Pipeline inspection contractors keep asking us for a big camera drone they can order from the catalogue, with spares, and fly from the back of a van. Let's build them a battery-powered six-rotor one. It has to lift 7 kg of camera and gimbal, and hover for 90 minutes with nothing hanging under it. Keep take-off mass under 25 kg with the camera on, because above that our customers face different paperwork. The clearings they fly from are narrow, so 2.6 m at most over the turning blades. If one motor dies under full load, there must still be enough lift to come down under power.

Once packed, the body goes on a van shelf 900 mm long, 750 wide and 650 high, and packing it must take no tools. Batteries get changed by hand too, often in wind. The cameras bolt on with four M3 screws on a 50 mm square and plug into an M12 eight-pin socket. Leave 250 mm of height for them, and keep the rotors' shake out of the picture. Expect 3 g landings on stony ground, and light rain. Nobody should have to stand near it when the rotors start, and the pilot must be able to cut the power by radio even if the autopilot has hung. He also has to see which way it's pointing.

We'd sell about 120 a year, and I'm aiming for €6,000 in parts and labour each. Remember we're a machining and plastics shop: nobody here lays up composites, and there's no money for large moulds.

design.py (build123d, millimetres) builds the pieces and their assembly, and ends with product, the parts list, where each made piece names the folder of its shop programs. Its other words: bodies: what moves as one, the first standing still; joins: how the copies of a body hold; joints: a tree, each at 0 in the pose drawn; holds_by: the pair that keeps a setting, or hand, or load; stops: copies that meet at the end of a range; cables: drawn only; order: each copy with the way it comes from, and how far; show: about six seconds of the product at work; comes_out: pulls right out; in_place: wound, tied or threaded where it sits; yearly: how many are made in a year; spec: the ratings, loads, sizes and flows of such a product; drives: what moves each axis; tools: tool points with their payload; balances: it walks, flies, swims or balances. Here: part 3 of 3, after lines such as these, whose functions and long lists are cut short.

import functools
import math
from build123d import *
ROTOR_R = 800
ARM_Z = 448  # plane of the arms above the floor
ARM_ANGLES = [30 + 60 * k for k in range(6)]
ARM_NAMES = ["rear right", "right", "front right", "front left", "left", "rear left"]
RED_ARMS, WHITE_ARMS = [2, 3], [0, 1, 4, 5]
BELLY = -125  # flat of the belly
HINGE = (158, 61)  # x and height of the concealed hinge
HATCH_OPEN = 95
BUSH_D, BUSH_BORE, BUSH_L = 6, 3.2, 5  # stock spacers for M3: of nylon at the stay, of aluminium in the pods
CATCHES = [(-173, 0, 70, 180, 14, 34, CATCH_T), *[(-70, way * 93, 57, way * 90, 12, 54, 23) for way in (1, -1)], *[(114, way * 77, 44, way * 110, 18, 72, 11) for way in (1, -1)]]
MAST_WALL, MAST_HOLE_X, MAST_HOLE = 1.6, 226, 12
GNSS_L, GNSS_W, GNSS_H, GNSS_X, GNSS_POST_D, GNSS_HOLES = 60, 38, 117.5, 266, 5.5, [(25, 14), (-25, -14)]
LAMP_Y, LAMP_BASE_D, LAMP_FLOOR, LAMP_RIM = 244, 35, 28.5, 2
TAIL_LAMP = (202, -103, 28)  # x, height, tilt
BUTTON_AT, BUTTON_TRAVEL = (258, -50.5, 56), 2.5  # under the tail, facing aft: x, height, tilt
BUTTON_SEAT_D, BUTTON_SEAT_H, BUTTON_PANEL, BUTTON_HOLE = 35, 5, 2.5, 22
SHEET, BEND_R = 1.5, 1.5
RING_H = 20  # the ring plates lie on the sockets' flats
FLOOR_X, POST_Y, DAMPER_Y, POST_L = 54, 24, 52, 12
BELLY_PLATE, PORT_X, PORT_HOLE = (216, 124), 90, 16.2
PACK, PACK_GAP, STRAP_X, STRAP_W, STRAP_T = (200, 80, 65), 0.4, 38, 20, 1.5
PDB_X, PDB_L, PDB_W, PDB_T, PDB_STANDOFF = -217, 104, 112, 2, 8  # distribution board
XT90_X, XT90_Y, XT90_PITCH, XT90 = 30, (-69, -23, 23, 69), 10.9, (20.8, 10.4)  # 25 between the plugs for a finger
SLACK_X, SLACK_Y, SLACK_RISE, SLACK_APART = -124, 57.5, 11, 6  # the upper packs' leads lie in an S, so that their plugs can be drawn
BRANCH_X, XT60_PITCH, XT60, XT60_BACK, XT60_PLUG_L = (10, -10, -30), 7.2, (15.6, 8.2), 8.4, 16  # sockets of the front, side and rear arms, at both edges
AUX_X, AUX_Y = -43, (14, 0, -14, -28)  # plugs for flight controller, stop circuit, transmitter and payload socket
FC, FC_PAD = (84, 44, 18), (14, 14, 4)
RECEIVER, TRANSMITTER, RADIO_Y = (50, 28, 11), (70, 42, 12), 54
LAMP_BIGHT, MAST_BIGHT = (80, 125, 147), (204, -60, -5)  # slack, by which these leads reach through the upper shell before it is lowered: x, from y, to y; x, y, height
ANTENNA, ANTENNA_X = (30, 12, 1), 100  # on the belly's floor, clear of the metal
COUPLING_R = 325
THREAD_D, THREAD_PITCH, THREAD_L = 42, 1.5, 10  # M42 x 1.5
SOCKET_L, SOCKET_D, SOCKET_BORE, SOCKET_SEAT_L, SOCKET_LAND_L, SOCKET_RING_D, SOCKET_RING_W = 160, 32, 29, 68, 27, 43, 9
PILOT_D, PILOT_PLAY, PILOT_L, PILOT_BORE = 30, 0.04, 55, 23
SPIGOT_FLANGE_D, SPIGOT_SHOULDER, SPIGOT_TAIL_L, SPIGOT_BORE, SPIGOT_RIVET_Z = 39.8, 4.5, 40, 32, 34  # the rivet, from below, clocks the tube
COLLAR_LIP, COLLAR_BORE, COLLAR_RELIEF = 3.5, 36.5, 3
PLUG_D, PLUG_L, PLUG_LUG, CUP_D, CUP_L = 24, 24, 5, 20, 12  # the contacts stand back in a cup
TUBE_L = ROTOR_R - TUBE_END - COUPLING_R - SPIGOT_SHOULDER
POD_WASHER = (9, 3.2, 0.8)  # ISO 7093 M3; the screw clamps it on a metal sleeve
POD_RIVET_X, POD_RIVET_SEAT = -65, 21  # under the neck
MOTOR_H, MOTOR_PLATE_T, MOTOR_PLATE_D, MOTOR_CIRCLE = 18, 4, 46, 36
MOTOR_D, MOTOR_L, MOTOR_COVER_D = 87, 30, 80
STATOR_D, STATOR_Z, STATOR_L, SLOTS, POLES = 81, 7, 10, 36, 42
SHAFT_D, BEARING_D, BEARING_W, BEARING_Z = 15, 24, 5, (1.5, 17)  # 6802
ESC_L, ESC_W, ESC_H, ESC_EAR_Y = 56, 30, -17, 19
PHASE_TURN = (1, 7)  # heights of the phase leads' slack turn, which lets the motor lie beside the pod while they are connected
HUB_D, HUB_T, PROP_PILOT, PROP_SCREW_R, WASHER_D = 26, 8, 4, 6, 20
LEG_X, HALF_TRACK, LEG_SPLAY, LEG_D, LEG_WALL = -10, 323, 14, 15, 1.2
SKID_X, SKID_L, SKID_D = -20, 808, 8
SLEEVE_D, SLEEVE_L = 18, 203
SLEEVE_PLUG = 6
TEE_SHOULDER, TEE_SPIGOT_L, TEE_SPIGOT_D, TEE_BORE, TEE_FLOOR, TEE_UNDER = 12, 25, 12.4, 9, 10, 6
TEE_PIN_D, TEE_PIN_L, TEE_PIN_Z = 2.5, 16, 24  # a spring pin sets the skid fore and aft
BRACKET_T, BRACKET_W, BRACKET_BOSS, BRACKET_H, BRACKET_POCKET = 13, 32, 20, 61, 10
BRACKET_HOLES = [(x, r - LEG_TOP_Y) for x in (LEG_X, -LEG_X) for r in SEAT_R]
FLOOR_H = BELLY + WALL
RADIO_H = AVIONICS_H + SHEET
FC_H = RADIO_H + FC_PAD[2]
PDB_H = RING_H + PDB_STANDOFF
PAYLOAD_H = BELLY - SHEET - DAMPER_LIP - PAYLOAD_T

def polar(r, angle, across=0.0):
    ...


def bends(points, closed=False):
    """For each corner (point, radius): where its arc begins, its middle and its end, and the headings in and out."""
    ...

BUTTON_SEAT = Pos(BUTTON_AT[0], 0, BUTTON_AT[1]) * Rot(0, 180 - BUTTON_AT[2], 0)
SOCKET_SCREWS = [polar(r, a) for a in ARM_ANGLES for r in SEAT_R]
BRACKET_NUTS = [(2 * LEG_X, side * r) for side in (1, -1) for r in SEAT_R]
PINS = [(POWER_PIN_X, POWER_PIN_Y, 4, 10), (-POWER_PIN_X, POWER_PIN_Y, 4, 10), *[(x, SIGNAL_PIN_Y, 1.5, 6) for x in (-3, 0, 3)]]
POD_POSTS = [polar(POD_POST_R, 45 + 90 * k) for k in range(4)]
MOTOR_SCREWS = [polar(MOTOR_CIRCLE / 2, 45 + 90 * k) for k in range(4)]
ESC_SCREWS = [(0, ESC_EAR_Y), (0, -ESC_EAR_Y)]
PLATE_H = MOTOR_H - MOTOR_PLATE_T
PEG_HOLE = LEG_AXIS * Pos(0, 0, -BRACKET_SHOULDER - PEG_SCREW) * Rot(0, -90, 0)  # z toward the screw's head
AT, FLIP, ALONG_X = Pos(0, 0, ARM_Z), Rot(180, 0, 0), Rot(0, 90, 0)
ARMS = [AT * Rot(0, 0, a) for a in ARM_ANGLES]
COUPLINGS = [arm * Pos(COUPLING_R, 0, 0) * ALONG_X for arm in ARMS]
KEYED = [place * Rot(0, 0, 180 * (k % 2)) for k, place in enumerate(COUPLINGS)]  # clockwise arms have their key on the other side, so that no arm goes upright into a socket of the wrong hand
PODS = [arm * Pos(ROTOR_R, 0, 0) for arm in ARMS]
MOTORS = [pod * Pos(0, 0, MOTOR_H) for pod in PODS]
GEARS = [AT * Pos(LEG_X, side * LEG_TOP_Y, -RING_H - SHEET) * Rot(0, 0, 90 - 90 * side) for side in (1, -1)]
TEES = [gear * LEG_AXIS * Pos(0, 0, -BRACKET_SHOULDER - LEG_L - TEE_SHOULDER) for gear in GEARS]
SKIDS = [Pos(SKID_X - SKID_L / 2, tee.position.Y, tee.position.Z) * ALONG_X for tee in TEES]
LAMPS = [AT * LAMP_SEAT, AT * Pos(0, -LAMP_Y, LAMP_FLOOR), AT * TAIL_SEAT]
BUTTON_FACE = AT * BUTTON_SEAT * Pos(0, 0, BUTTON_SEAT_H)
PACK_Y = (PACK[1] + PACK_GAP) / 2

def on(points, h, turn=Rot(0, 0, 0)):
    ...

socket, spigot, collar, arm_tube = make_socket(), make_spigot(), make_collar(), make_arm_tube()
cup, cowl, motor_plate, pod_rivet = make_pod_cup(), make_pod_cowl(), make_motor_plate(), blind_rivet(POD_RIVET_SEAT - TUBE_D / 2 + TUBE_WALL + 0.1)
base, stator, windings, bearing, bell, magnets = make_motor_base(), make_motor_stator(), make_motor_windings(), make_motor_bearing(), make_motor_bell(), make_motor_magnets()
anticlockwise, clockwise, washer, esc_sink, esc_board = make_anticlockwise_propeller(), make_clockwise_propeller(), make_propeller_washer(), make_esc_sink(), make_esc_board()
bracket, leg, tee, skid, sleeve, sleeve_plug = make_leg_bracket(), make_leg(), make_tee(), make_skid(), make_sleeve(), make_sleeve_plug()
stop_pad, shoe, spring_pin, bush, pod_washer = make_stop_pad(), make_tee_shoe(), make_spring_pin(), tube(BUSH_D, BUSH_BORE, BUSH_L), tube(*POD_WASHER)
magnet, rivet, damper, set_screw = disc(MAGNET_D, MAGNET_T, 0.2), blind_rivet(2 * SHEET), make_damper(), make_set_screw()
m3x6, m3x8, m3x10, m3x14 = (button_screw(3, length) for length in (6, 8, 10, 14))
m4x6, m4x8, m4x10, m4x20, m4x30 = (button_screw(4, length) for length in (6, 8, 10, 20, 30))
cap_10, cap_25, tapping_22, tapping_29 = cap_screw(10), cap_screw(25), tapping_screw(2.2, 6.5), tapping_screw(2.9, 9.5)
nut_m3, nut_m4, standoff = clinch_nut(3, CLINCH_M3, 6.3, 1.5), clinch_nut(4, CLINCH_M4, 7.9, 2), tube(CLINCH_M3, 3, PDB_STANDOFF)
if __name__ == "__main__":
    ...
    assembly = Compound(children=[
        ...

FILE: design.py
        *[COUPLINGS[k] * Pos(0, 0, SPIGOT_SHOULDER) * arm_tube for k in RED_ARMS],  # Red arm tube
        *[PODS[k] * cup for k in WHITE_ARMS],  # White pod cup
        *[PODS[k] * cup for k in RED_ARMS],  # Red pod cup
        *[PODS[k] * cowl for k in WHITE_ARMS],  # White pod cowl
        *[PODS[k] * cowl for k in RED_ARMS],  # Red pod cowl
        *[p * Pos(POD_RIVET_X, 0, -POD_RIVET_SEAT) * FLIP * pod_rivet for p in PODS],  # Pod rivet
        *[p * Pos(0, 0, ESC_H) * esc_sink for p in PODS],  # Speed controller sink
        *[p * Pos(0, 0, ESC_H) * esc_board for p in PODS],  # Speed controller board
        *[p * Pos(x, y, ESC_H + 1.5) * tapping_29 for p in PODS for x, y in ESC_SCREWS],  # Controller screw
        *[p * Pos(0, 0, PLATE_H) * motor_plate for p in PODS],  # Motor plate
        *[p * Pos(x, y, PLATE_H) * FLIP * bush for p in PODS for x, y in POD_POSTS],  # Pod sleeve
        *[p * Pos(x, y, PLATE_H - BUSH_L) * FLIP * pod_washer for p in PODS for x, y in POD_POSTS],  # Pod washer
        *[p * Pos(x, y, PLATE_H - BUSH_L - POD_WASHER[2]) * FLIP * cap_10 for p in PODS for x, y in POD_POSTS],  # Pod screw
        *[p * Pos(x, y, PLATE_H) * FLIP * m4x8 for p in PODS for x, y in MOTOR_SCREWS],  # Motor screw
        *[p * base for p in MOTORS],  # Motor base
        *[p * stator for p in MOTORS],  # Motor stator
        *[p * windings for p in MOTORS],  # Motor windings
        *[p * Pos(0, 0, z) * bearing for p in MOTORS for z in BEARING_Z],  # Motor bearing
        *[p * bell for p in MOTORS],  # Motor bell
        *[p * magnets for p in MOTORS],  # Motor magnets
        *[p * Pos(0, 0, MOTOR_L) * anticlockwise for p in MOTORS[0::2]],  # Anticlockwise propeller
        *[p * Pos(0, 0, MOTOR_L) * clockwise for p in MOTORS[1::2]],  # Clockwise propeller
        *[p * Pos(0, 0, MOTOR_L + HUB_T) * washer for p in MOTORS],  # Propeller washer
        *[p * Pos(0, y, MOTOR_L + HUB_T + SHEET) * m3x14 for p in MOTORS for y in (PROP_SCREW_R, -PROP_SCREW_R)],  # Propeller screw
        *[p * bracket for p in GEARS],  # Leg bracket
        *[p * Pos(x, y, -BRACKET_T) * FLIP * m4x20 for p in GEARS for x, y in BRACKET_HOLES],  # Bracket screw
        *[p * nut_m4 for p in on(BRACKET_NUTS, -RING_H)],  # Bracket clinch nut
        *[p * Pos(0, 0, TEE_SHOULDER) * leg for p in TEES],  # Leg
        *[p * PEG_HOLE * Pos(0, 0, LEG_D / 2) * m4x8 for p in GEARS],  # Leg screw
        *[p * tee for p in TEES],  # Tee
        *[p * shoe for p in TEES],  # Tee shoe
        *[p * Pos(0, 0, SKID_D / 2 + 6) * set_screw for p in TEES],  # Tee set screw
        *[p * Pos(0, -TEE_PIN_L / 2, TEE_PIN_Z) * Rot(90, 0, 0) * spring_pin for p in TEES],  # Tee pin
        *[p * Pos(0, 0, SLEEVE_PLUG) * skid for p in SKIDS],  # Skid
        *[p * sleeve for p in SKIDS],  # Pink sleeve
        *[p * Pos(0, 0, SKID_L - SLEEVE_L) * sleeve for p in SKIDS],  # Black sleeve
        *[p * sleeve_plug for p in SKIDS],  # Pink sleeve plug
        *[p * Pos(0, 0, SKID_L - SLEEVE_PLUG) * sleeve_plug for p in SKIDS],  # Black sleeve plug
    ])


# ================================================================ product
UP, DOWN = [0, 0, 1], [0, 0, -1]
AL, AL_SHEET, AL_STRONG = "aluminium 6061-T6", "aluminium 5052-H32", "aluminium 7075-T6"
WHITE, RED, BLACK, PINK = "#f4f4f4 paint", "#cc2222 paint", "black anodised", "#d62a62 foam"
MOTOR = "brushless outrunner motor 8110, 100 KV, 12S, 30 A, two 6802 bearings"
CONTROLLER = "brushless speed controller 12S 60 A, its current limit set to 30 A"
BUTTON, PORT = "sealed latching push switch, changeover, 16 mm barrel, 30 V 3 A", "sealed M12 panel socket, A-coded, 8 contacts, 30 V 2 A"
RIVET = {"bought": "blind rivet 3.2 x 6, dome, aluminium, grip 1.5 to 3.5", "material": "aluminium AlMg3.5", "finish": "aluminium", "grams": 0.34, "set": True}
PORT_THREAD = lambda male, pitch, z: [{"male": male, "d": 16, "pitch": pitch, "from": [0, 0, 0], "to": [0, 0, z]}]


def made(folder, material, finish, **more):
    return {"folder": folder, "material": material, "finish": finish, **more}


def unit(name, material, finish, grams, **more):
    return {"bought": name, "material": material, "finish": finish, "grams": grams, **more}


def tapped(d, pitch, points, z0, z1):
    return [{"male": False, "d": d, "pitch": pitch, "from": [x, y, z0], "to": [x, y, z1]} for x, y in points]


def copies(name, count, group=0):
    """The names of `count` copies in a row; group 1 gives the next `count`, and so on."""
    return [f"{name}-{group * count + n + 1}" for n in range(count)]


def nth(name, k):
    return f"{name}-{k + 1}"


def painted(name, k):
    return nth(f"Red {name}", RED_ARMS.index(k)) if k in RED_ARMS else nth(f"White {name}", WHITE_ARMS.index(k))


def propeller_of(k):
    return nth("Clockwise propeller" if k % 2 else "Anticlockwise propeller", k // 2)


def outward(k, way=1):
    return [*polar(way, ARM_ANGLES[k]), 0]


def put(names, way, travel, **more):
    return {"put": [names] if isinstance(names, str) else names, "from": list(way), "travel": travel, **more}


def lead(d, colour, points, place=AT):
    """A cable along straight runs, with bends of 3.2 diameters' radius."""
    points = [(place * Pos(*p)).position for p in points]
    way = [(points[0], (points[1] - points[0]).normalized())]
    for start, _, end, u, v in bends([(p, 3.2 * d) for p in points]):
        way += [(start, u), (end, v)]
    way.append((points[-1], (points[-1] - points[-2]).normalized()))
    way = [now for now, before in zip(way, [None] + way) if not before or (now[0] - before[0]).length > 1]
    return {"d": d, "finish": f"{colour} rubber", "through": [["frame", [round(v, 2) for v in p], [round(v, 3) for v in u]] for p, u in way]}


def pair(drop, run, side):
    """Plus and minus of 14 AWG: down from their plug, whose poles lie along x, then up to a level run, side by side."""
    flat = [Vector(b[0] - a[0], b[1] - a[1]).normalized() for a, b in zip(run, run[1:])]
    shifts = [Vector(-(u + v).Y, (u + v).X) * (5 / (u + v).length ** 2) for u, v in zip(flat[:1] + flat, flat + flat[-1:])]
    shifts = [Vector(-side * XT60_PITCH / 2, 0)] * len(drop) + shifts
    return [lead(3.5, colour, [Vector(p) + s * way for p, s in zip(drop + run, shifts)]) for colour, way in (("red", 1), ("black", -1))]


def wiring():
    inside, jack_h, top, wires = COUPLING_R - SOCKET_SEAT_L, FC_H + FC[2] - 4, PDB_H + PDB_T, []
    (bight_x, bight_from, bight_to), (tail_x, tail_y, tail_h) = LAMP_BIGHT, MAST_BIGHT

    def aux(k, h, shift=0):
        """Up from its plug, over the board's rail, and through a slack loop in the nose."""
        return [(x, AUX_Y[k] + shift, z) for x, z in ((PDB_X + AUX_X, top), (PDB_X + AUX_X, 45), (-284, 45), (-284, -62), (-258, -62), (-258, -8), (-232, -8), (-232, h))]

    for s in (1, -1):
        axis = lambda r, angle, h: (*polar(r, s * angle), h)
        runs = [(56, -2, [(-133, s * 56, -2), axis(153.6, 150, -2), axis(inside, 150, -2)]),
                (45, -6.5, [(-153, s * 45, -6.5), (-90, s * 139, -6.5), axis(139, 90, -6.5), axis(inside, 90, -6.5)]),
                (34, -10.5, [(-149, s * 34, -10.5), (-95, s * 118, -10.5), (94, s * 118, -10.5), axis(147, 30, -4), axis(inside, 30, -4)])]
        for x, (y, h, run) in zip(BRANCH_X, runs):  # each hangs in a loop, so that the board slides out with its plugs in
            loop = [(PDB_X + x, s * a, b) for a, b in ((PDB_W / 2 + XT60_PLUG_L, top + XT60[1] / 2), (85, top + XT60[1] / 2), (85, -52), (y, -52))]
            wires += pair(loop, [(PDB_X + x, s * y, h), *run], s)
        rise = lambda x, h: [(x, s * FC[1] / 2, jack_h), (x, s * 97, jack_h), (x, s * 97, h)]
        wires.append(lead(2.2, "white", rise(-10, 9) + [(-100, s * 104, 9), axis(150, 150, 9), axis(inside, 150, 9)]))
        wires.append(lead(2.2, "white", rise(0, 8) + [axis(inside, 90, 8)]))
        wires.append(lead(2.2, "white", rise(10, 8) + [(100, s * 104, 8), axis(150, 30, 8), axis(inside, 30, 8)]))
        bight = [(x, s * y, 14) for x, y in ((5, bight_from), (bight_x, bight_from), (bight_x, bight_to), (28, bight_to))]
        wires.append(lead(2, "yellow", rise(5, 14) + bight + [(28, s * 200, 14), (23, s * 221, 17.5), (0, s * LAMP_Y, 17.5), (0, s * LAMP_Y, LAMP_FLOOR)]))
        length, width, _ = RECEIVER if s > 0 else TRANSMITTER
        wires += [lead(2, colour, [(x, s * FC[1] / 2, FC_H + 4), (x, s * (RADIO_Y - width / 2), FC_H + 4)]) for colour, x in (("grey", -20), ("black", -17))]
        wires.append(lead(1.8, "black", [(length / 2, s * RADIO_Y, RADIO_H + 5), (ANTENNA_X, s * RADIO_Y, RADIO_H + 5), (ANTENNA_X, s * RADIO_Y, FLOOR_H + ANTENNA[2])]))
        terminal = [tuple((BUTTON_SEAT * Pos(0, 4 * s, BUTTON_SEAT_H - depth)).position) for depth in (48, 33)]
        wires.append(lead(1.6, "blue", aux(1, -95, s - 2.5) + [(-120, 35 + s, -95), (140, 35 + s, -95), (195, 30 + s, -30), *terminal]))
    plug_x, plug_h, face = PDB_X + XT90_X + 39, top + XT90[1] / 2, -PACK[0] / 2
    for y in XT90_Y:
        for colour, across in (("red", y - XT90_PITCH / 2), ("black", y + XT90_PITCH / 2)):
            if abs(y) < PACK_Y:
                bend_x, end = face - 19, (across - y / 2, -32)
            else:
                bend_x, end = SLACK_X + math.copysign(SLACK_APART / 2, abs(across) - abs(y)), (across - math.copysign(SLACK_Y, y), plug_h + SLACK_RISE)
            wires.append(lead(5, colour, [(plug_x, across, plug_h), (bend_x, across, plug_h), (bend_x, *end), (face, *end)]))
    port_h, radio_x = BELLY - SHEET + 19, -TRANSMITTER[0] / 2
    wires += [
        lead(3, "grey", aux(0, -99) + [(-FC[0] / 2, AUX_Y[0], -99)]),
        lead(2.2, "blue", aux(1, -103, 2.5) + [(-120, 46, -103), (-RECEIVER[0] / 2, 46, -103)]),
        lead(3, "red", aux(2, -103) + [(-120, -42, -103), (radio_x, -42, -103)]),
        lead(3, "red", aux(3, -90) + [(-PORT_X, 2, -90), (-PORT_X, 2, port_h)]),
        lead(2, "blue", [(-PORT_X, -2, port_h), (-PORT_X, -2, -94), (-PORT_X, -50, -94), (-70, -50, -102), (radio_x, -50, -102)]),
        lead(3, "grey", [(246, 0, GNSS_H), (246, 0, 104), (MAST_HOLE_X, 0, 78), (MAST_HOLE_X, 0, 20), (MAST_HOLE_X, tail_y, 20), MAST_BIGHT, (tail_x, 0, tail_h), (150, 15, -98), (FC[0] / 2, 15, -98)]),
        lead(2, "yellow", [(TAIL_LAMP[0] - 2, 0, TAIL_LAMP[1] - 1), (TAIL_LAMP[0] - 2, 0, -82), (150, -15, -98), (FC[0] / 2, -15, -98)]),
    ]
    terminal_r, phase_r = ROTOR_R - ESC_L / 2, ROTOR_R + ESC_L / 2 - 5
    for arm, keyed in zip(ARMS, KEYED):
        for d, colour, pin, y, h in ((3.5, "red", PINS[0], -4, ESC_H + 10), (3.5, "black", PINS[1], 4, ESC_H + 10), (2.2, "white", PINS[3], 0, ESC_H + 14)):
            ends = keyed * Pos(*pin[:2], PLUG_L - PILOT_L), arm * Pos(terminal_r, y, h)
            wires.append(lead(d, colour, [end.position for end in ends], Pos()))
        for y in (-7, 0, 7):
            r, (low, high) = phase_r - ROTOR_R + y, PHASE_TURN
            turn = [(phase_r, y, low), (ROTOR_R, r, low), (ROTOR_R - r, 0, high), (ROTOR_R, -r, high), (phase_r + 10, -y, high)]
            wires.append(lead(3, "black", [(phase_r, y, ESC_H + 7), *turn, (phase_r + 10, -y, MOTOR_H + STATOR_Z - 2)], arm))
    return wires


def socket_steps(k):
    return [
        {"group": f"socket {k + 1}", "steps": [{"put": [nth("Socket", k)]}, put(copies("Key pin", 2, k), KEYED[k].y_axis.direction, 10), put(nth("Arm receptacle", k), outward(k), 75)]},
        put(f"@socket {k + 1}", DOWN, 10), put(copies("Upper frame screw", 2, k), UP, 15),
        put(nth("Ring spacer", k), DOWN, 10), put(nth("Upper frame screw", len(SOCKET_SCREWS) + k), UP, 15)]


def arm_steps(k):
    out, back = outward(k), outward(k, -1)
    motor = [nth(f"Motor {part}", k) for part in ("base", "stator", "windings", "bell", "magnets")] + copies("Motor bearing", 2, k)
    return [
        {"group": f"drive {k + 1}", "steps": [{"put": [nth("Motor plate", k)]}, put(motor, UP, 20), put(copies("Motor screw", 4, k), DOWN, 15)]},
        {"group": f"arm {k + 1}", "steps": [
            {"put": [nth("Spigot", k)]}, put(nth("O-ring", k), back, 55), put(nth("Arm plug", k), back, 30), put(painted("arm tube", k), out, 45),
            put(nth("Collar", k), out, TUBE_L + 25), put(nth("Spigot rivet", k), DOWN, 15), put(painted("pod cup", k), DOWN, 35), put(nth("Pod rivet", k), DOWN, 15), put(painted("pod cowl", k), UP, 25),
            put([nth("Speed controller sink", k), nth("Speed controller board", k)], UP, 65), put(copies("Controller screw", 2, k), UP, 65),
            put(copies("Pod sleeve", 4, k), UP, 30), put(f"@drive {k + 1}", UP, 30),
            {"group": f"pod screws {k + 1}", "steps": [{"put": copies("Pod screw", 4, k)}, put(copies("Pod washer", 4, k), UP, 12)]}, put(f"@pod screws {k + 1}", DOWN, 55)]},
        put(nth("Lock O-ring", k), out, 20), put(f"@arm {k + 1}", out, 60)]

def gear_steps(k):
    up_leg, down_leg = TEES[k].z_axis.direction, -TEES[k].z_axis.direction
    return [
        {"group": f"gear {k + 1}", "steps": [
            {"put": [nth("Tee", k)]}, put(nth("Tee shoe", k), down_leg, 20), put(nth("Skid", k), (1, 0, 0), SKID_L / 2 + 20), put(nth("Tee set screw", k), up_leg, 40),
            put(nth("Leg", k), up_leg, 30), put(nth("Tee pin", k), -TEES[k].y_axis.direction, 20),
            put(nth("Pink sleeve", k), (-1, 0, 0), SLEEVE_L + 5), put(nth("Black sleeve", k), (1, 0, 0), SLEEVE_L + 5),
            put(nth("Pink sleeve plug", k), (-1, 0, 0), 10), put(nth("Black sleeve plug", k), (1, 0, 0), 10)]},
        put(f"@gear {k + 1}", down_leg, 45), put(nth("Leg screw", k), -GEARS[k].x_axis.direction, 15)]


def lamp_steps(k, name):
    way = LAMPS[k].z_axis.direction
    return [put(f"{name} lamp base-1", way, 15), put(nth("Lamp board", k), way, 10), put(nth("Lens", k), way, 10)]


SIX, FOUR, TWO = range(6), range(4), range(2)
LAMP_NAMES = ["Right", "Left", "Tail"]
SEATS = [f"{name} catch seat-1" for name in ("Front", "Right", "Left", "Rear right", "Rear left")]
STRIPS = [f"{name} strip" for name in ("Tail", "Rear right", "Front right", "Nose", "Front left", "Rear left")]
ANTENNAS = ["Control antenna-1", "Video antenna-1"]
AFT = BUTTON_FACE.z_axis.direction
TOP_INSERTS = copies("Hinge clinch nut", 2) + copies("Stop clinch nut", 4) + copies("Board standoff", 2)
ROTORS = [f"{name} rotor" for name in ARM_NAMES]
COLLARS = [f"{name} collar" for name in ARM_NAMES]
SPIN = lambda turns: {name: 360 * turns * (-1 if k % 2 else 1) for k, name in enumerate(ROTORS)}

product = {
    "name": "Pipeline inspection hexacopter",
    "yearly": 120,
    "pieces": {
        "Upper shell": made("upper_shell", "PC", WHITE),
        "Lower shell": made("lower_shell", "PC", WHITE),
        **{name: made(name.lower().replace(" ", "_"), "PA12", "white plastic") for name in STRIPS},
        "Button seat": made("button_seat", "PA12", WHITE),
        "Hatch": made("hatch", "PA12", WHITE),
        "Gooseneck": made("gooseneck", AL_STRONG, BLACK),
        "Hinge bracket": made("hinge_bracket", "PA12", "black plastic"),
        "Front catch seat": made("front_catch_seat", "PA12", "black plastic"),
        "Right catch seat": made("right_catch_seat", "PA12", "black plastic"),
        "Left catch seat": made("left_catch_seat", "PA12", "black plastic"),
        "Rear right catch seat": made("rear_right_catch_seat", "PA12", "black plastic"),
        "Rear left catch seat": made("rear_left_catch_seat", "PA12", "black plastic"),
        "Board rail": made("board_rail", "PA12", "black plastic"),
        "Mast": made("mast", "PA12", WHITE),
        "Mast cap": made("mast_cap", "PA12", WHITE),
        "Right lamp base": made("right_lamp_base", "PA12", WHITE),
        "Left lamp base": made("left_lamp_base", "PA12", WHITE),
        "Tail lamp base": made("tail_lamp_base", "PA12", WHITE),
        "Lens": made("lens", "acrylic", "white translucent plastic"),
        "Lamp board": made("lamp_board", "FR4", "white plastic"),
        "Upper ring plate": made("upper_ring_plate", AL_STRONG, BLACK),
        "Lower ring plate": made("lower_ring_plate", AL_STRONG, BLACK),
        "Wall brace": made("wall_brace", AL_SHEET, "grey anodised"),
        "Floor rib": made("floor_rib", AL_SHEET, BLACK),
        "Deck ring": made("deck_ring", AL, BLACK),
        "Deck": made("deck", "phenolic laminate", "#2a2a2c plastic"),
        "Battery stop": made("battery_stop", AL_SHEET, BLACK),
        "Stop pad": made("stop_pad", "foam", "dark grey foam"),
        "Belly plate": made("belly_plate", AL, BLACK),
        "Avionics plate": made("avionics_plate", AL, BLACK),
        "Payload plate": made("payload_plate", AL, BLACK),
        "Distribution board": made("distribution_board", "FR4", "green plastic"),
        "Socket": made("socket", AL, "clear anodised", threads=[{"male": True, "d": THREAD_D, "pitch": THREAD_PITCH, "from": [0, 0, 0], "to": [0, 0, -THREAD_L]}]),
        "Spigot": made("spigot", AL, "clear anodised"),
        "Collar": made("collar", AL, "#b9c0da anodised", threads=tapped(THREAD_D, THREAD_PITCH, [(0, 0)], -THREAD_L, SPIGOT_SHOULDER - COLLAR_RELIEF)),
        "White arm tube": made("arm_tube", AL, WHITE),
        "Red arm tube": made("arm_tube", AL, RED),
        "White pod cup": made("pod_cup", "PA6-GF30", WHITE),
        "Red pod cup": made("pod_cup", "PA6-GF30", RED),
        "White pod cowl": made("pod_cowl", "PA6-GF30", WHITE),
        "Red pod cowl": made("pod_cowl", "PA6-GF30", RED),
        "Motor plate": made("motor_plate", AL, BLACK),
        "Propeller washer": made("propeller_washer", AL, BLACK),
        "Leg bracket": made("leg_bracket", AL_STRONG, WHITE),
        "Leg": made("leg", AL_STRONG, "#3c3c3e anodised"),
        "Tee": made("tee", AL, "#3c3c3e anodised"),
        "Tee shoe": made("tee_shoe", "rubber EPDM", "#333438 rubber"),
        "Skid": made("skid", AL_STRONG, "#3c3c3e anodised"),
        "Pink sleeve": made("sleeve", "foam", PINK),
        "Black sleeve": made("sleeve", "foam", "#333438 foam"),
        "Pink sleeve plug": made("sleeve_plug", "foam", PINK),
        "Black sleeve plug": made("sleeve_plug", "foam", "#333438 foam"),
        "Motor base": unit(MOTOR, "aluminium 7075", BLACK, 42, threads=tapped(4, 0.7, MOTOR_SCREWS, 0, 5.5)),
        "Motor stator": unit(MOTOR, "silicon steel", "grey steel", 72),
        "Motor windings": unit(MOTOR, "copper", "copper", 52),
        "Motor bearing": unit(MOTOR, "bearing steel", "steel", 7),
        "Motor bell": unit(MOTOR, "aluminium and steel", "#5a5a5c anodised", 68, threads=tapped(3, 0.5, [(0, PROP_SCREW_R), (0, -PROP_SCREW_R)], MOTOR_L, MOTOR_L - 6)),
        "Motor magnets": unit(MOTOR, "neodymium", "nickel", 27),
        "Anticlockwise propeller": unit("carbon propeller 29 x 9.5 inch, anticlockwise", "carbon fibre", "#404042 plastic", 98),
        "Clockwise propeller": unit("carbon propeller 29 x 9.5 inch, clockwise", "carbon fibre", "#404042 plastic", 98),
        "Speed controller sink": unit(CONTROLLER, "aluminium", "blue anodised", 20),
        "Speed controller board": unit(CONTROLLER, "FR4", "green plastic", 45),
        "Arm receptacle": unit("keyed round receptacle, 2 floating power contacts 40 A and 3 signal contacts", "PA66", "yellow plastic", 16),
        "Arm plug": unit("keyed and shrouded round plug, 2 power contacts 40 A and 3 signal contacts", "PA66", "yellow plastic", 13),
        "Battery pack": unit("lithium battery pack 6S 22.2 V 22 Ah, 110 A, with protection and thermistor", "lithium cells", "#3a5a8c plastic", 1900),
        "Battery strap": unit("hook-and-loop battery strap 20 x 700", "nylon webbing", "black fabric", 14, flexible=True),
        "Battery socket": unit("XT90PW-M board socket, 90 A", "PA66", "yellow plastic", 9),
        "Battery plug": unit("XT90-S anti-spark plug, 90 A", "PA66", "yellow plastic", 10),
        "Branch socket": unit("XT60PW-F board socket, 30 A, 60 A peak", "PA66", "yellow plastic", 4),
        "Branch plug": unit("XT60-M plug, 30 A, 60 A peak", "PA66", "yellow plastic", 3.5),
        "Pack mat": unit("self-adhesive non-slip rubber mat 160 x 60 x 1", "rubber", "black rubber", 10),
        "Control antenna": unit("self-adhesive flat antenna 2.4 GHz, 30 x 12, with coaxial lead", "FR4", "black plastic", 1.5),
        "Video antenna": unit("self-adhesive flat antenna 5.8 GHz, 30 x 12, with coaxial lead", "FR4", "black plastic", 1.5),
        "Tee pin": unit("slotted spring pin ISO 8752 2.5 x 16, heavy duty, 4.38 kN", "spring steel", "oiled spring steel", 0.37, flexible=True),
        "Stay pad": unit("round spacer M3 x 5, bore 3.2, outside 6, nylon", "pa6", "natural white nylon", 0.12),
        "Pod sleeve": unit("aluminium round spacer M3 x 5, plain, outside 6", "aluminium", "plain aluminium", 0.27),
        "Pod washer": unit("large or penny washer ISO7093 M3, 9 x 0.8, zinc steel", "mild steel", "zinc steel", 0.35),
        "Flight controller": unit("flight controller 5 V 3 W, with gyroscopes, accelerometers and barometer", "aluminium", "orange anodised", 75),
        "Receiver": unit("radio control and telemetry receiver 5 V 1 W, with a switched output", "ABS", "grey plastic", 22),
        "Transmitter": unit("video transmitter 12 V 6 W", "aluminium", "aluminium", 65),
        "Satellite module": unit("satellite receiver and compass module 5 V 0.3 W, with patch antenna", "FR4", "green plastic", 20),
        "Damping pad": unit("self-adhesive damping foam pad 14 x 14 x 4", "foam", "grey foam", 0.3),
        "Hatch gasket": unit("self-adhesive soft EPDM foam strip 6 x 3, 3 kPa at a third of its height", "EPDM foam", "dark grey foam", 3),
        "Arming button": unit(BUTTON, "stainless steel 304", "stainless steel", 14, threads=PORT_THREAD(True, 1, -15)),
        "Button cap": unit(BUTTON, "stainless steel 304", "stainless steel", 2.3),
        "Button nut": unit(BUTTON, "nickel brass", "nickel", 2.4, threads=PORT_THREAD(False, 1, 3)),
        "Payload socket": unit(PORT, "brass, nickel plated", "nickel", 21, threads=PORT_THREAD(True, 1.5, -15)),
        "Socket nut": unit(PORT, "brass, nickel plated", "nickel", 2.8, threads=PORT_THREAD(False, 1.5, 3)),
        "Damper": unit("hollow gimbal damper 22 x 20 for a 14 mm hole in a 2 mm plate, 40 Shore A, 5 N/mm", "silicone", "blue rubber", 3.2),
        "Damper sleeve": unit("aluminium round spacer M4 x 20, plain, outside 8", "aluminium", "plain aluminium", 1.93),
        "Damper washer": unit("large or penny washer M4, 16 x 1.2, zinc steel", "mild steel", "zinc steel", 1.76),
        "Ring spacer": unit("hexagon standoff M4 x 40, threaded right through, 7 across flats, aluminium", "aluminium", "plain aluminium", 3.7, threads=tapped(4, 0.7, [(0, 0)], 0, 2 * RING_H)),
        "Avionics post": unit("aluminium round spacer M4 x 12, threaded, outside 8", "aluminium", "plain aluminium", 1.3, threads=tapped(4, 0.7, [(0, 0)], 0, POST_L)),
        "Brace top rivet": RIVET, "Brace foot rivet": RIVET, "Rib rivet": RIVET, "Spigot rivet": RIVET,
        "Pod rivet": {**RIVET, "bought": "blind rivet 3.2 x 8, dome, aluminium, grip 3.5 to 5"},
        # Screws in metal threads carry a nylon locking patch, and the clinch parts in 7075 are the hardened kind
        **{name: {"bought": size} for size, names in {
            "ISO7380 M3x6": ["Board screw", "Stop screw"], "ISO7380 M3x8": ["Hinge screw", "Deck screw"], "ISO7380 M3x10": ["Hatch screw"], "ISO7380 M4x6": ["Avionics screw", "Upper frame screw", "Lower frame screw"],
            "ISO7380 M4x8": ["Motor screw", "Leg screw"], "ISO7380 M4x10": ["Belly screw"], "ISO7380 M4x20": ["Bracket screw"], "ISO7380 M4x30": ["Damper screw"],
            "ISO4762 M3x10": ["Pod screw"], "ISO4762 M3x25": ["Hinge bolt"], "ISO10511 M3": ["Hinge nut"], "ISO4026 M4x6": ["Tee set screw"], "INSERT M3x6": ["Hatch insert"],
            "TAPPING 2.2x6.5": ["Module screw", "Cap screw"], "TAPPING 2.9x9.5": ["Controller screw", "Rail screw"],
            "ISO2338 4x6": ["Key pin"], "DIN137 M3": ["Stay washer"], "ORING 27x1.5": ["O-ring"], "ORING 39x2": ["Lock O-ring"], "MAGNET 10x3": ["Seat magnet", "Hatch magnet"],
            "CLINCH M3": ["Hinge clinch nut", "Deck clinch nut", "Stop clinch nut", "Gimbal clinch nut"], "CLINCH M4": ["Rib clinch nut", "Bracket clinch nut"], "STANDOFF M3x8": ["Board standoff"],
        }.items() for name in names},
        "Propeller screw": {"bought": "ISO7380 M3x14", "finish": "blackened steel"},
    },
    "bodies": {
        "frame": ["Lower ring plate-1"],
        "hatch": ["Hatch-1", "Gooseneck-1", *copies("Hatch magnet", len(CATCHES)), *copies("Hatch insert", 2), *copies("Hatch screw", 2)],
        "button": ["Button cap-1"],
        **{ROTORS[k]: [nth("Motor bell", k), nth("Motor magnets", k), propeller_of(k), nth("Propeller washer", k), *copies("Propeller screw", 2, k)] for k in SIX},
        **{COLLARS[k]: [nth("Collar", k)] for k in SIX},
    },
    "joins": [
        ["Upper shell-1", "Lower shell-1", "glue"],
        *[[shell, nth(name, 0), "glue"] for name in STRIPS for shell in ("Upper shell-1", "Lower shell-1")],
        *[["Upper shell-1", name, "glue"] for name in ("Hatch gasket-1", *SEATS, "Hinge bracket-1", "Mast-1", "Right lamp base-1", "Left lamp base-1")],
        *[["Lower shell-1", name, "glue"] for name in ("Tail lamp base-1", "Button seat-1", *ANTENNAS)],
        ["Mast-1", "Mast cap-1", "glue"],  # a bead of silicone keeps the rain out, and three screws hold the cap
        *[[holder, nth(name, k), "glue"] for k, seat in enumerate(SEATS) for holder, name in ((seat, "Seat magnet"), ("Hatch-1", "Hatch magnet"))],
        *[["Hatch-1", name, "press"] for name in copies("Hatch insert", 2)],  # knurled, and melted in
        *[[f"{name} lamp base-1", nth(part, k), "glue"] for k, name in enumerate(LAMP_NAMES) for part in ("Lens", "Lamp board")],
        *[[nth("Socket", k), name, "glue"] for k in SIX for name in ("Upper shell-1", "Lower shell-1", nth("Arm receptacle", k))],
        *[[nth("Socket", k), name, "press"] for k in SIX for name in copies("Key pin", 2, k)],
        *[[nth("Spigot", k), name, "glue"] for k in SIX for name in (nth("Arm plug", k), painted("arm tube", k))],
        *[[painted(a, k), painted(b, k), "glue"] for k in SIX for a, b in (("arm tube", "pod cup"), ("arm tube", "pod cowl"), ("pod cup", "pod cowl"))],
        # The sheet flows into an undercut of each clinch nut and standoff
        *[[name, "Upper ring plate-1", "press"] for name in TOP_INSERTS],
        *[[name, "Lower ring plate-1", "press"] for name in copies("Bracket clinch nut", 4)],
        *[[name, "Deck ring-1", "press"] for name in copies("Deck clinch nut", 4)],
        *[[name, "Payload plate-1", "press"] for name in copies("Gimbal clinch nut", 4)],
        *[[nth("Rib clinch nut", k), nth("Floor rib", k // 2), "press"] for k in FOUR],
        *[[name, "Distribution board-1", "solder"] for name in copies("Battery socket", 4) + copies("Branch socket", 6)],
        *[[nth(f"{name} socket", k), nth(f"{name} plug", k), "press"] for name, count in (("Battery", FOUR), ("Branch", SIX)) for k in count],  # held by their sprung contacts, and pulled by hand
        *[[nth("Battery stop", k), name, "glue"] for k in TWO for name in copies("Stop pad", 4, k)],
        *[[nth("Battery pack", k), nth("Pack mat", k), "glue"] for k in TWO],
        *[[nth("Damping pad", k), name, "glue"] for k in FOUR for name in ("Avionics plate-1", "Flight controller-1")],
        *[[strap, name, "tie"] for strap in copies("Battery strap", 2) for name in ("Deck-1", *copies("Battery pack", 2, 1))],  # drawn tight through a buckle, and closed on itself
        ["Receiver-1", "Avionics plate-1", "glue"], ["Transmitter-1", "Avionics plate-1", "glue"],  # heat-conducting tape
        *[[nth("Tee", k), nth(name, k), how] for k in TWO for name, how in (("Leg", "glue"), ("Tee pin", "press"))],
        *[[nth(f"{colour} sleeve", k), name, "glue"] for k in TWO for colour in ("Pink", "Black") for name in (nth("Skid", k), nth(f"{colour} sleeve plug", k))],
    ],
    "joints": [
        *[{"name": ROTORS[k], "type": "hinge", "on": "frame", "moves": ROTORS[k], "at": list(MOTORS[k].position), "axis": UP} for k in SIX],
        *[{"name": COLLARS[k], "type": "screw", "on": "frame", "moves": COLLARS[k], "at": list(COUPLINGS[k].position), "axis": outward(k), "pitch": THREAD_PITCH, "range": [0, 3600], "comes_out": True,
           "holds_by": [nth("Lock O-ring", k), nth("Collar", k)]} for k in SIX],
        {"name": "hatch", "type": "hinge", "on": "frame", "moves": "hatch", "at": [HINGE[0], 0, ARM_Z + HINGE[1]], "axis": [0, 1, 0], "range": [0, HATCH_OPEN],
         "holds_by": ["Stay pad-1", "Gooseneck-1"]},  # five magnet pairs keep it shut, and the stay's friction keeps it open in a wind
        {"name": "arming button", "type": "slide", "on": "frame", "moves": "button", "at": list(BUTTON_FACE.position), "axis": list(-BUTTON_FACE.z_axis.direction), "range": [0, BUTTON_TRAVEL]},
    ],
    "stops": [{"joint": "hatch", "at": 0, "between": ["Hatch-1", "Hatch gasket-1"]}, {"joint": "hatch", "at": HATCH_OPEN, "between": ["Gooseneck-1", "Hinge bolt-2"]}],
    # At the controller's limit of 30 A the motor gives 2.8 N m. At 3,700 rpm its propeller takes 2.3 N m and lifts 80 N: 2.1 times the loaded weight.
    "drives": [{"joint": ROTORS[k], "by": [nth("Motor stator", k), nth("Motor bell", k)], "rated": 2, "peak": 2.8, "speed": 3700 * 6} for k in SIX],
    "tools": [{"on": "Payload plate-1", "at": [0, 0, ARM_Z + PAYLOAD_H], "payload_kg": 7}],
    "balances": True,
    # Rails
    #   44.4 V, 160 A peak: four 22.2 V packs of 110 A with their own protection, two in series and two in parallel, each by two 10 AWG leads and its XT90-S plug to the distribution board.
    #   Drive rail: the 44.4 V behind the board's main switch, four transistors of 100 V and 1.5 milliohms.
    #   5 V, 3 A: converter behind a 2 A fuse, ahead of the main switch, straight to the receiver, and to the flight controller, which feeds satellite module and three lamps.
    #   12 V, 3 A: converter behind a 2 A fuse, ahead of the main switch, to the video transmitter and the payload socket.
    # Drives and sensors
    #   Each motor, 30 A peak, 26 A from the rail: its controller in the pod, by three phase leads; red and black 14 AWG from a 30 A blade fuse and an XT60 on the drive rail, through the arm's plug.
    #   Each controller's throttle: a white three-core lead (pulse, current telemetry, ground) from the flight controller through the same plug. No brakes or encoders: the controller senses the windings.
    #   Pack voltage: a divider on the board, in the grey lead to the flight controller. Satellite module and compass: grey lead down the mast.
    #   Radios: a grey lead and a black ground each to the flight controller, and a coaxial lead to its antenna. Video and gimbal commands: blue lead between transmitter and payload socket.
    #   Stop: while the arming button stands out, its two blue leads hold the main switch off, and all six controllers are dead. Pressed in, it only powers them: the pilot starts the rotors by radio, from afar.
    #   Stop from afar: the receiver's switched output opens the same main switch by a three-core blue lead, without the flight controller. A broken lead stops no rotor in flight, but can silence the receiver; the flight controller is set to land by itself then.
    #   The other two cores of that lead bring the receiver its 5 V and ground; its grey lead to the flight controller carries signals only.
    # Leads of several cores are drawn as one, without their small plugs, their ties or the edging in the ribs' windows
    "cables": wiring(),
    "order": [
        {"put": ["Deck ring-1"]}, put(copies("Deck clinch nut", 4), DOWN, 10),
        put(copies("Floor rib", 2), DOWN, 10), put(copies("Rib clinch nut", 4), UP, 5), put(copies("Rib rivet", 8), UP, 15),
        put(copies("Wall brace", 6), UP, 10), put(copies("Brace foot rivet", 12), DOWN, 15),
        put("Lower ring plate-1", UP, 10), put(copies("Brace top rivet", 12), UP, 15), put(copies("Bracket clinch nut", 4), UP, 10),
        {"group": "top plate", "steps": [{"put": ["Upper ring plate-1"]}, put(TOP_INSERTS, DOWN, 12), put("Board rail-1", UP, 10), put(copies("Rail screw", 2), DOWN, 15),
                                         *[step for k in SIX for step in socket_steps(k)]]},
        put("@top plate", UP, 15), put(copies("Lower frame screw", 14), DOWN, 15),
        {"group": "button", "steps": [{"put": ["Button seat-1"]}, put(["Arming button-1", "Button cap-1"], AFT, 40), put("Button nut-1", -AFT, 35)]},
        {"group": "belly", "steps": [
            {"put": ["Lower shell-1"]}, put([nth(name, 0) for name in STRIPS], UP, 30), put("@button", AFT, 35), put("Belly plate-1", DOWN, 10), put("Payload socket-1", DOWN, 30),
            put(["Socket nut-1", *ANTENNAS], UP, 130), *lamp_steps(2, "Tail")]},
        put("@belly", DOWN, 130), put(copies("Avionics post", 4), UP, 50), put(copies("Belly screw", 4), DOWN, 15),
        put(copies("Leg bracket", 2), DOWN, 30), put(copies("Bracket screw", 8), DOWN, 25),
        {"group": "avionics", "steps": [{"put": ["Avionics plate-1"]}, put(copies("Damping pad", 4) + ["Receiver-1", "Transmitter-1"], UP, 10), put("Flight controller-1", UP, 10)]},
        put("@avionics", UP, 140), put(copies("Avionics screw", 4), UP, 140),
        *[{"group": f"stop {k + 1}", "steps": [{"put": [nth("Battery stop", k)]}, put(copies("Stop pad", 4, k), UP, 100)]} for k in TWO],
        put("Deck-1", UP, 110), put("@stop 1", UP, 110), put("@stop 2", UP, 110), put(copies("Deck screw", 4), UP, 110), put(copies("Stop screw", 4), UP, 15),
        put("Hinge bracket-1", UP, 10), put(copies("Hinge screw", 2), UP, 50), put("Gooseneck-1", (-1, 0, 0), 45), put("Stay pad-1", (0, -1, 0), 10), put("Stay pad-2", (0, 1, 0), 10),
        put(copies("Hinge bolt", 2), (0, -1, 0), 30), put("Stay washer-1", (0, 1, 0), 10), put(copies("Hinge nut", 2), (0, 1, 0), 10),
        put(copies("Hatch screw", 2), DOWN, 15),  # they are driven home last, with the hatch swung open
        {"group": "board", "steps": [{"put": ["Distribution board-1"]}, put(copies("Battery socket", 4) + copies("Branch socket", 6), UP, 10)]},
        {"put": ["@board"], "path": [[5, 0, 0], [0, 0, 40]]}, put(copies("Board screw", 2), UP, 20),
        *[put(copies("Branch plug", 3, k), (0, way, 0), 15) for k, way in enumerate((1, -1))],  # all leads are plugged in, in plain view, before the upper shell goes on
        {"group": "top", "steps": [
            {"put": ["Upper shell-1"]}, put(SEATS, DOWN, 90), put(copies("Seat magnet", len(CATCHES)), UP, 25), put("Hatch gasket-1", UP, 10), put("Mast-1", UP, 20)]},
        put("@top", UP, 100),  # the leads of the satellite module and the side lamps are fed through it, and connected from outside
        put("Satellite module-1", UP, 10), put(copies("Module screw", 2), UP, 10), put("Mast cap-1", UP, 15), put(copies("Cap screw", 3), DOWN, 10),
        *lamp_steps(0, "Right"), *lamp_steps(1, "Left"),
        *[step for k in SIX for step in arm_steps(k)],
        *[step for k in TWO for step in gear_steps(k)],
        {"group": "payload mount", "steps": [{"put": ["Payload plate-1"]}, put(copies("Gimbal clinch nut", 4), UP, 12), put(copies("Damper", 4), DOWN, 12), put(copies("Damper sleeve", 4), UP, 25)]},
        put("@payload mount", DOWN, 15), put(copies("Damper washer", 4), DOWN, 10), put(copies("Damper screw", 4), DOWN, 35),
        *[put(name, UP, 180) for name in copies("Battery pack", 2) + copies("Pack mat", 2) + copies("Battery pack", 2, 1)],
        {"put": copies("Battery strap", 2), "in_place": "threaded"}, put(copies("Battery plug", 4), (1, 0, 0), 14),
        {"group": "lid", "steps": [{"put": ["Hatch-1"]}, put(copies("Hatch magnet", len(CATCHES)) + copies("Hatch insert", 2), DOWN, 10)]},
        put("@lid", UP, 30),
        put([propeller_of(k) for k in SIX], UP, 15), put(copies("Propeller washer", 6), UP, 10), put(copies("Propeller screw", 12), UP, 20),
    ],
    "show": [
        {"move": {"hatch": HATCH_OPEN}, "seconds": 1}, {"move": {"hatch": 0}, "seconds": 1}, {"move": {"arming button": BUTTON_TRAVEL}, "seconds": 0.2}, {"light": True, "seconds": 0.3},
        {"move": SPIN(1), "seconds": 1.2}, {"move": SPIN(7), "seconds": 2.6, "steady": True},
    ],
    "spec": {
        "grams": 15200,
        "volts": 44.4, "watts": 1250, "run_hours": 1.5,
        "loads": [*[{"on": nth("Motor plate", k), "newtons": 80, "way": UP} for k in TWO], {"on": "Payload plate-1", "newtons": 70, "way": DOWN},
                  {"on": "Tee-1", "newtons": 350, "way": UP}],  # a loaded landing at 3 g
    },
}
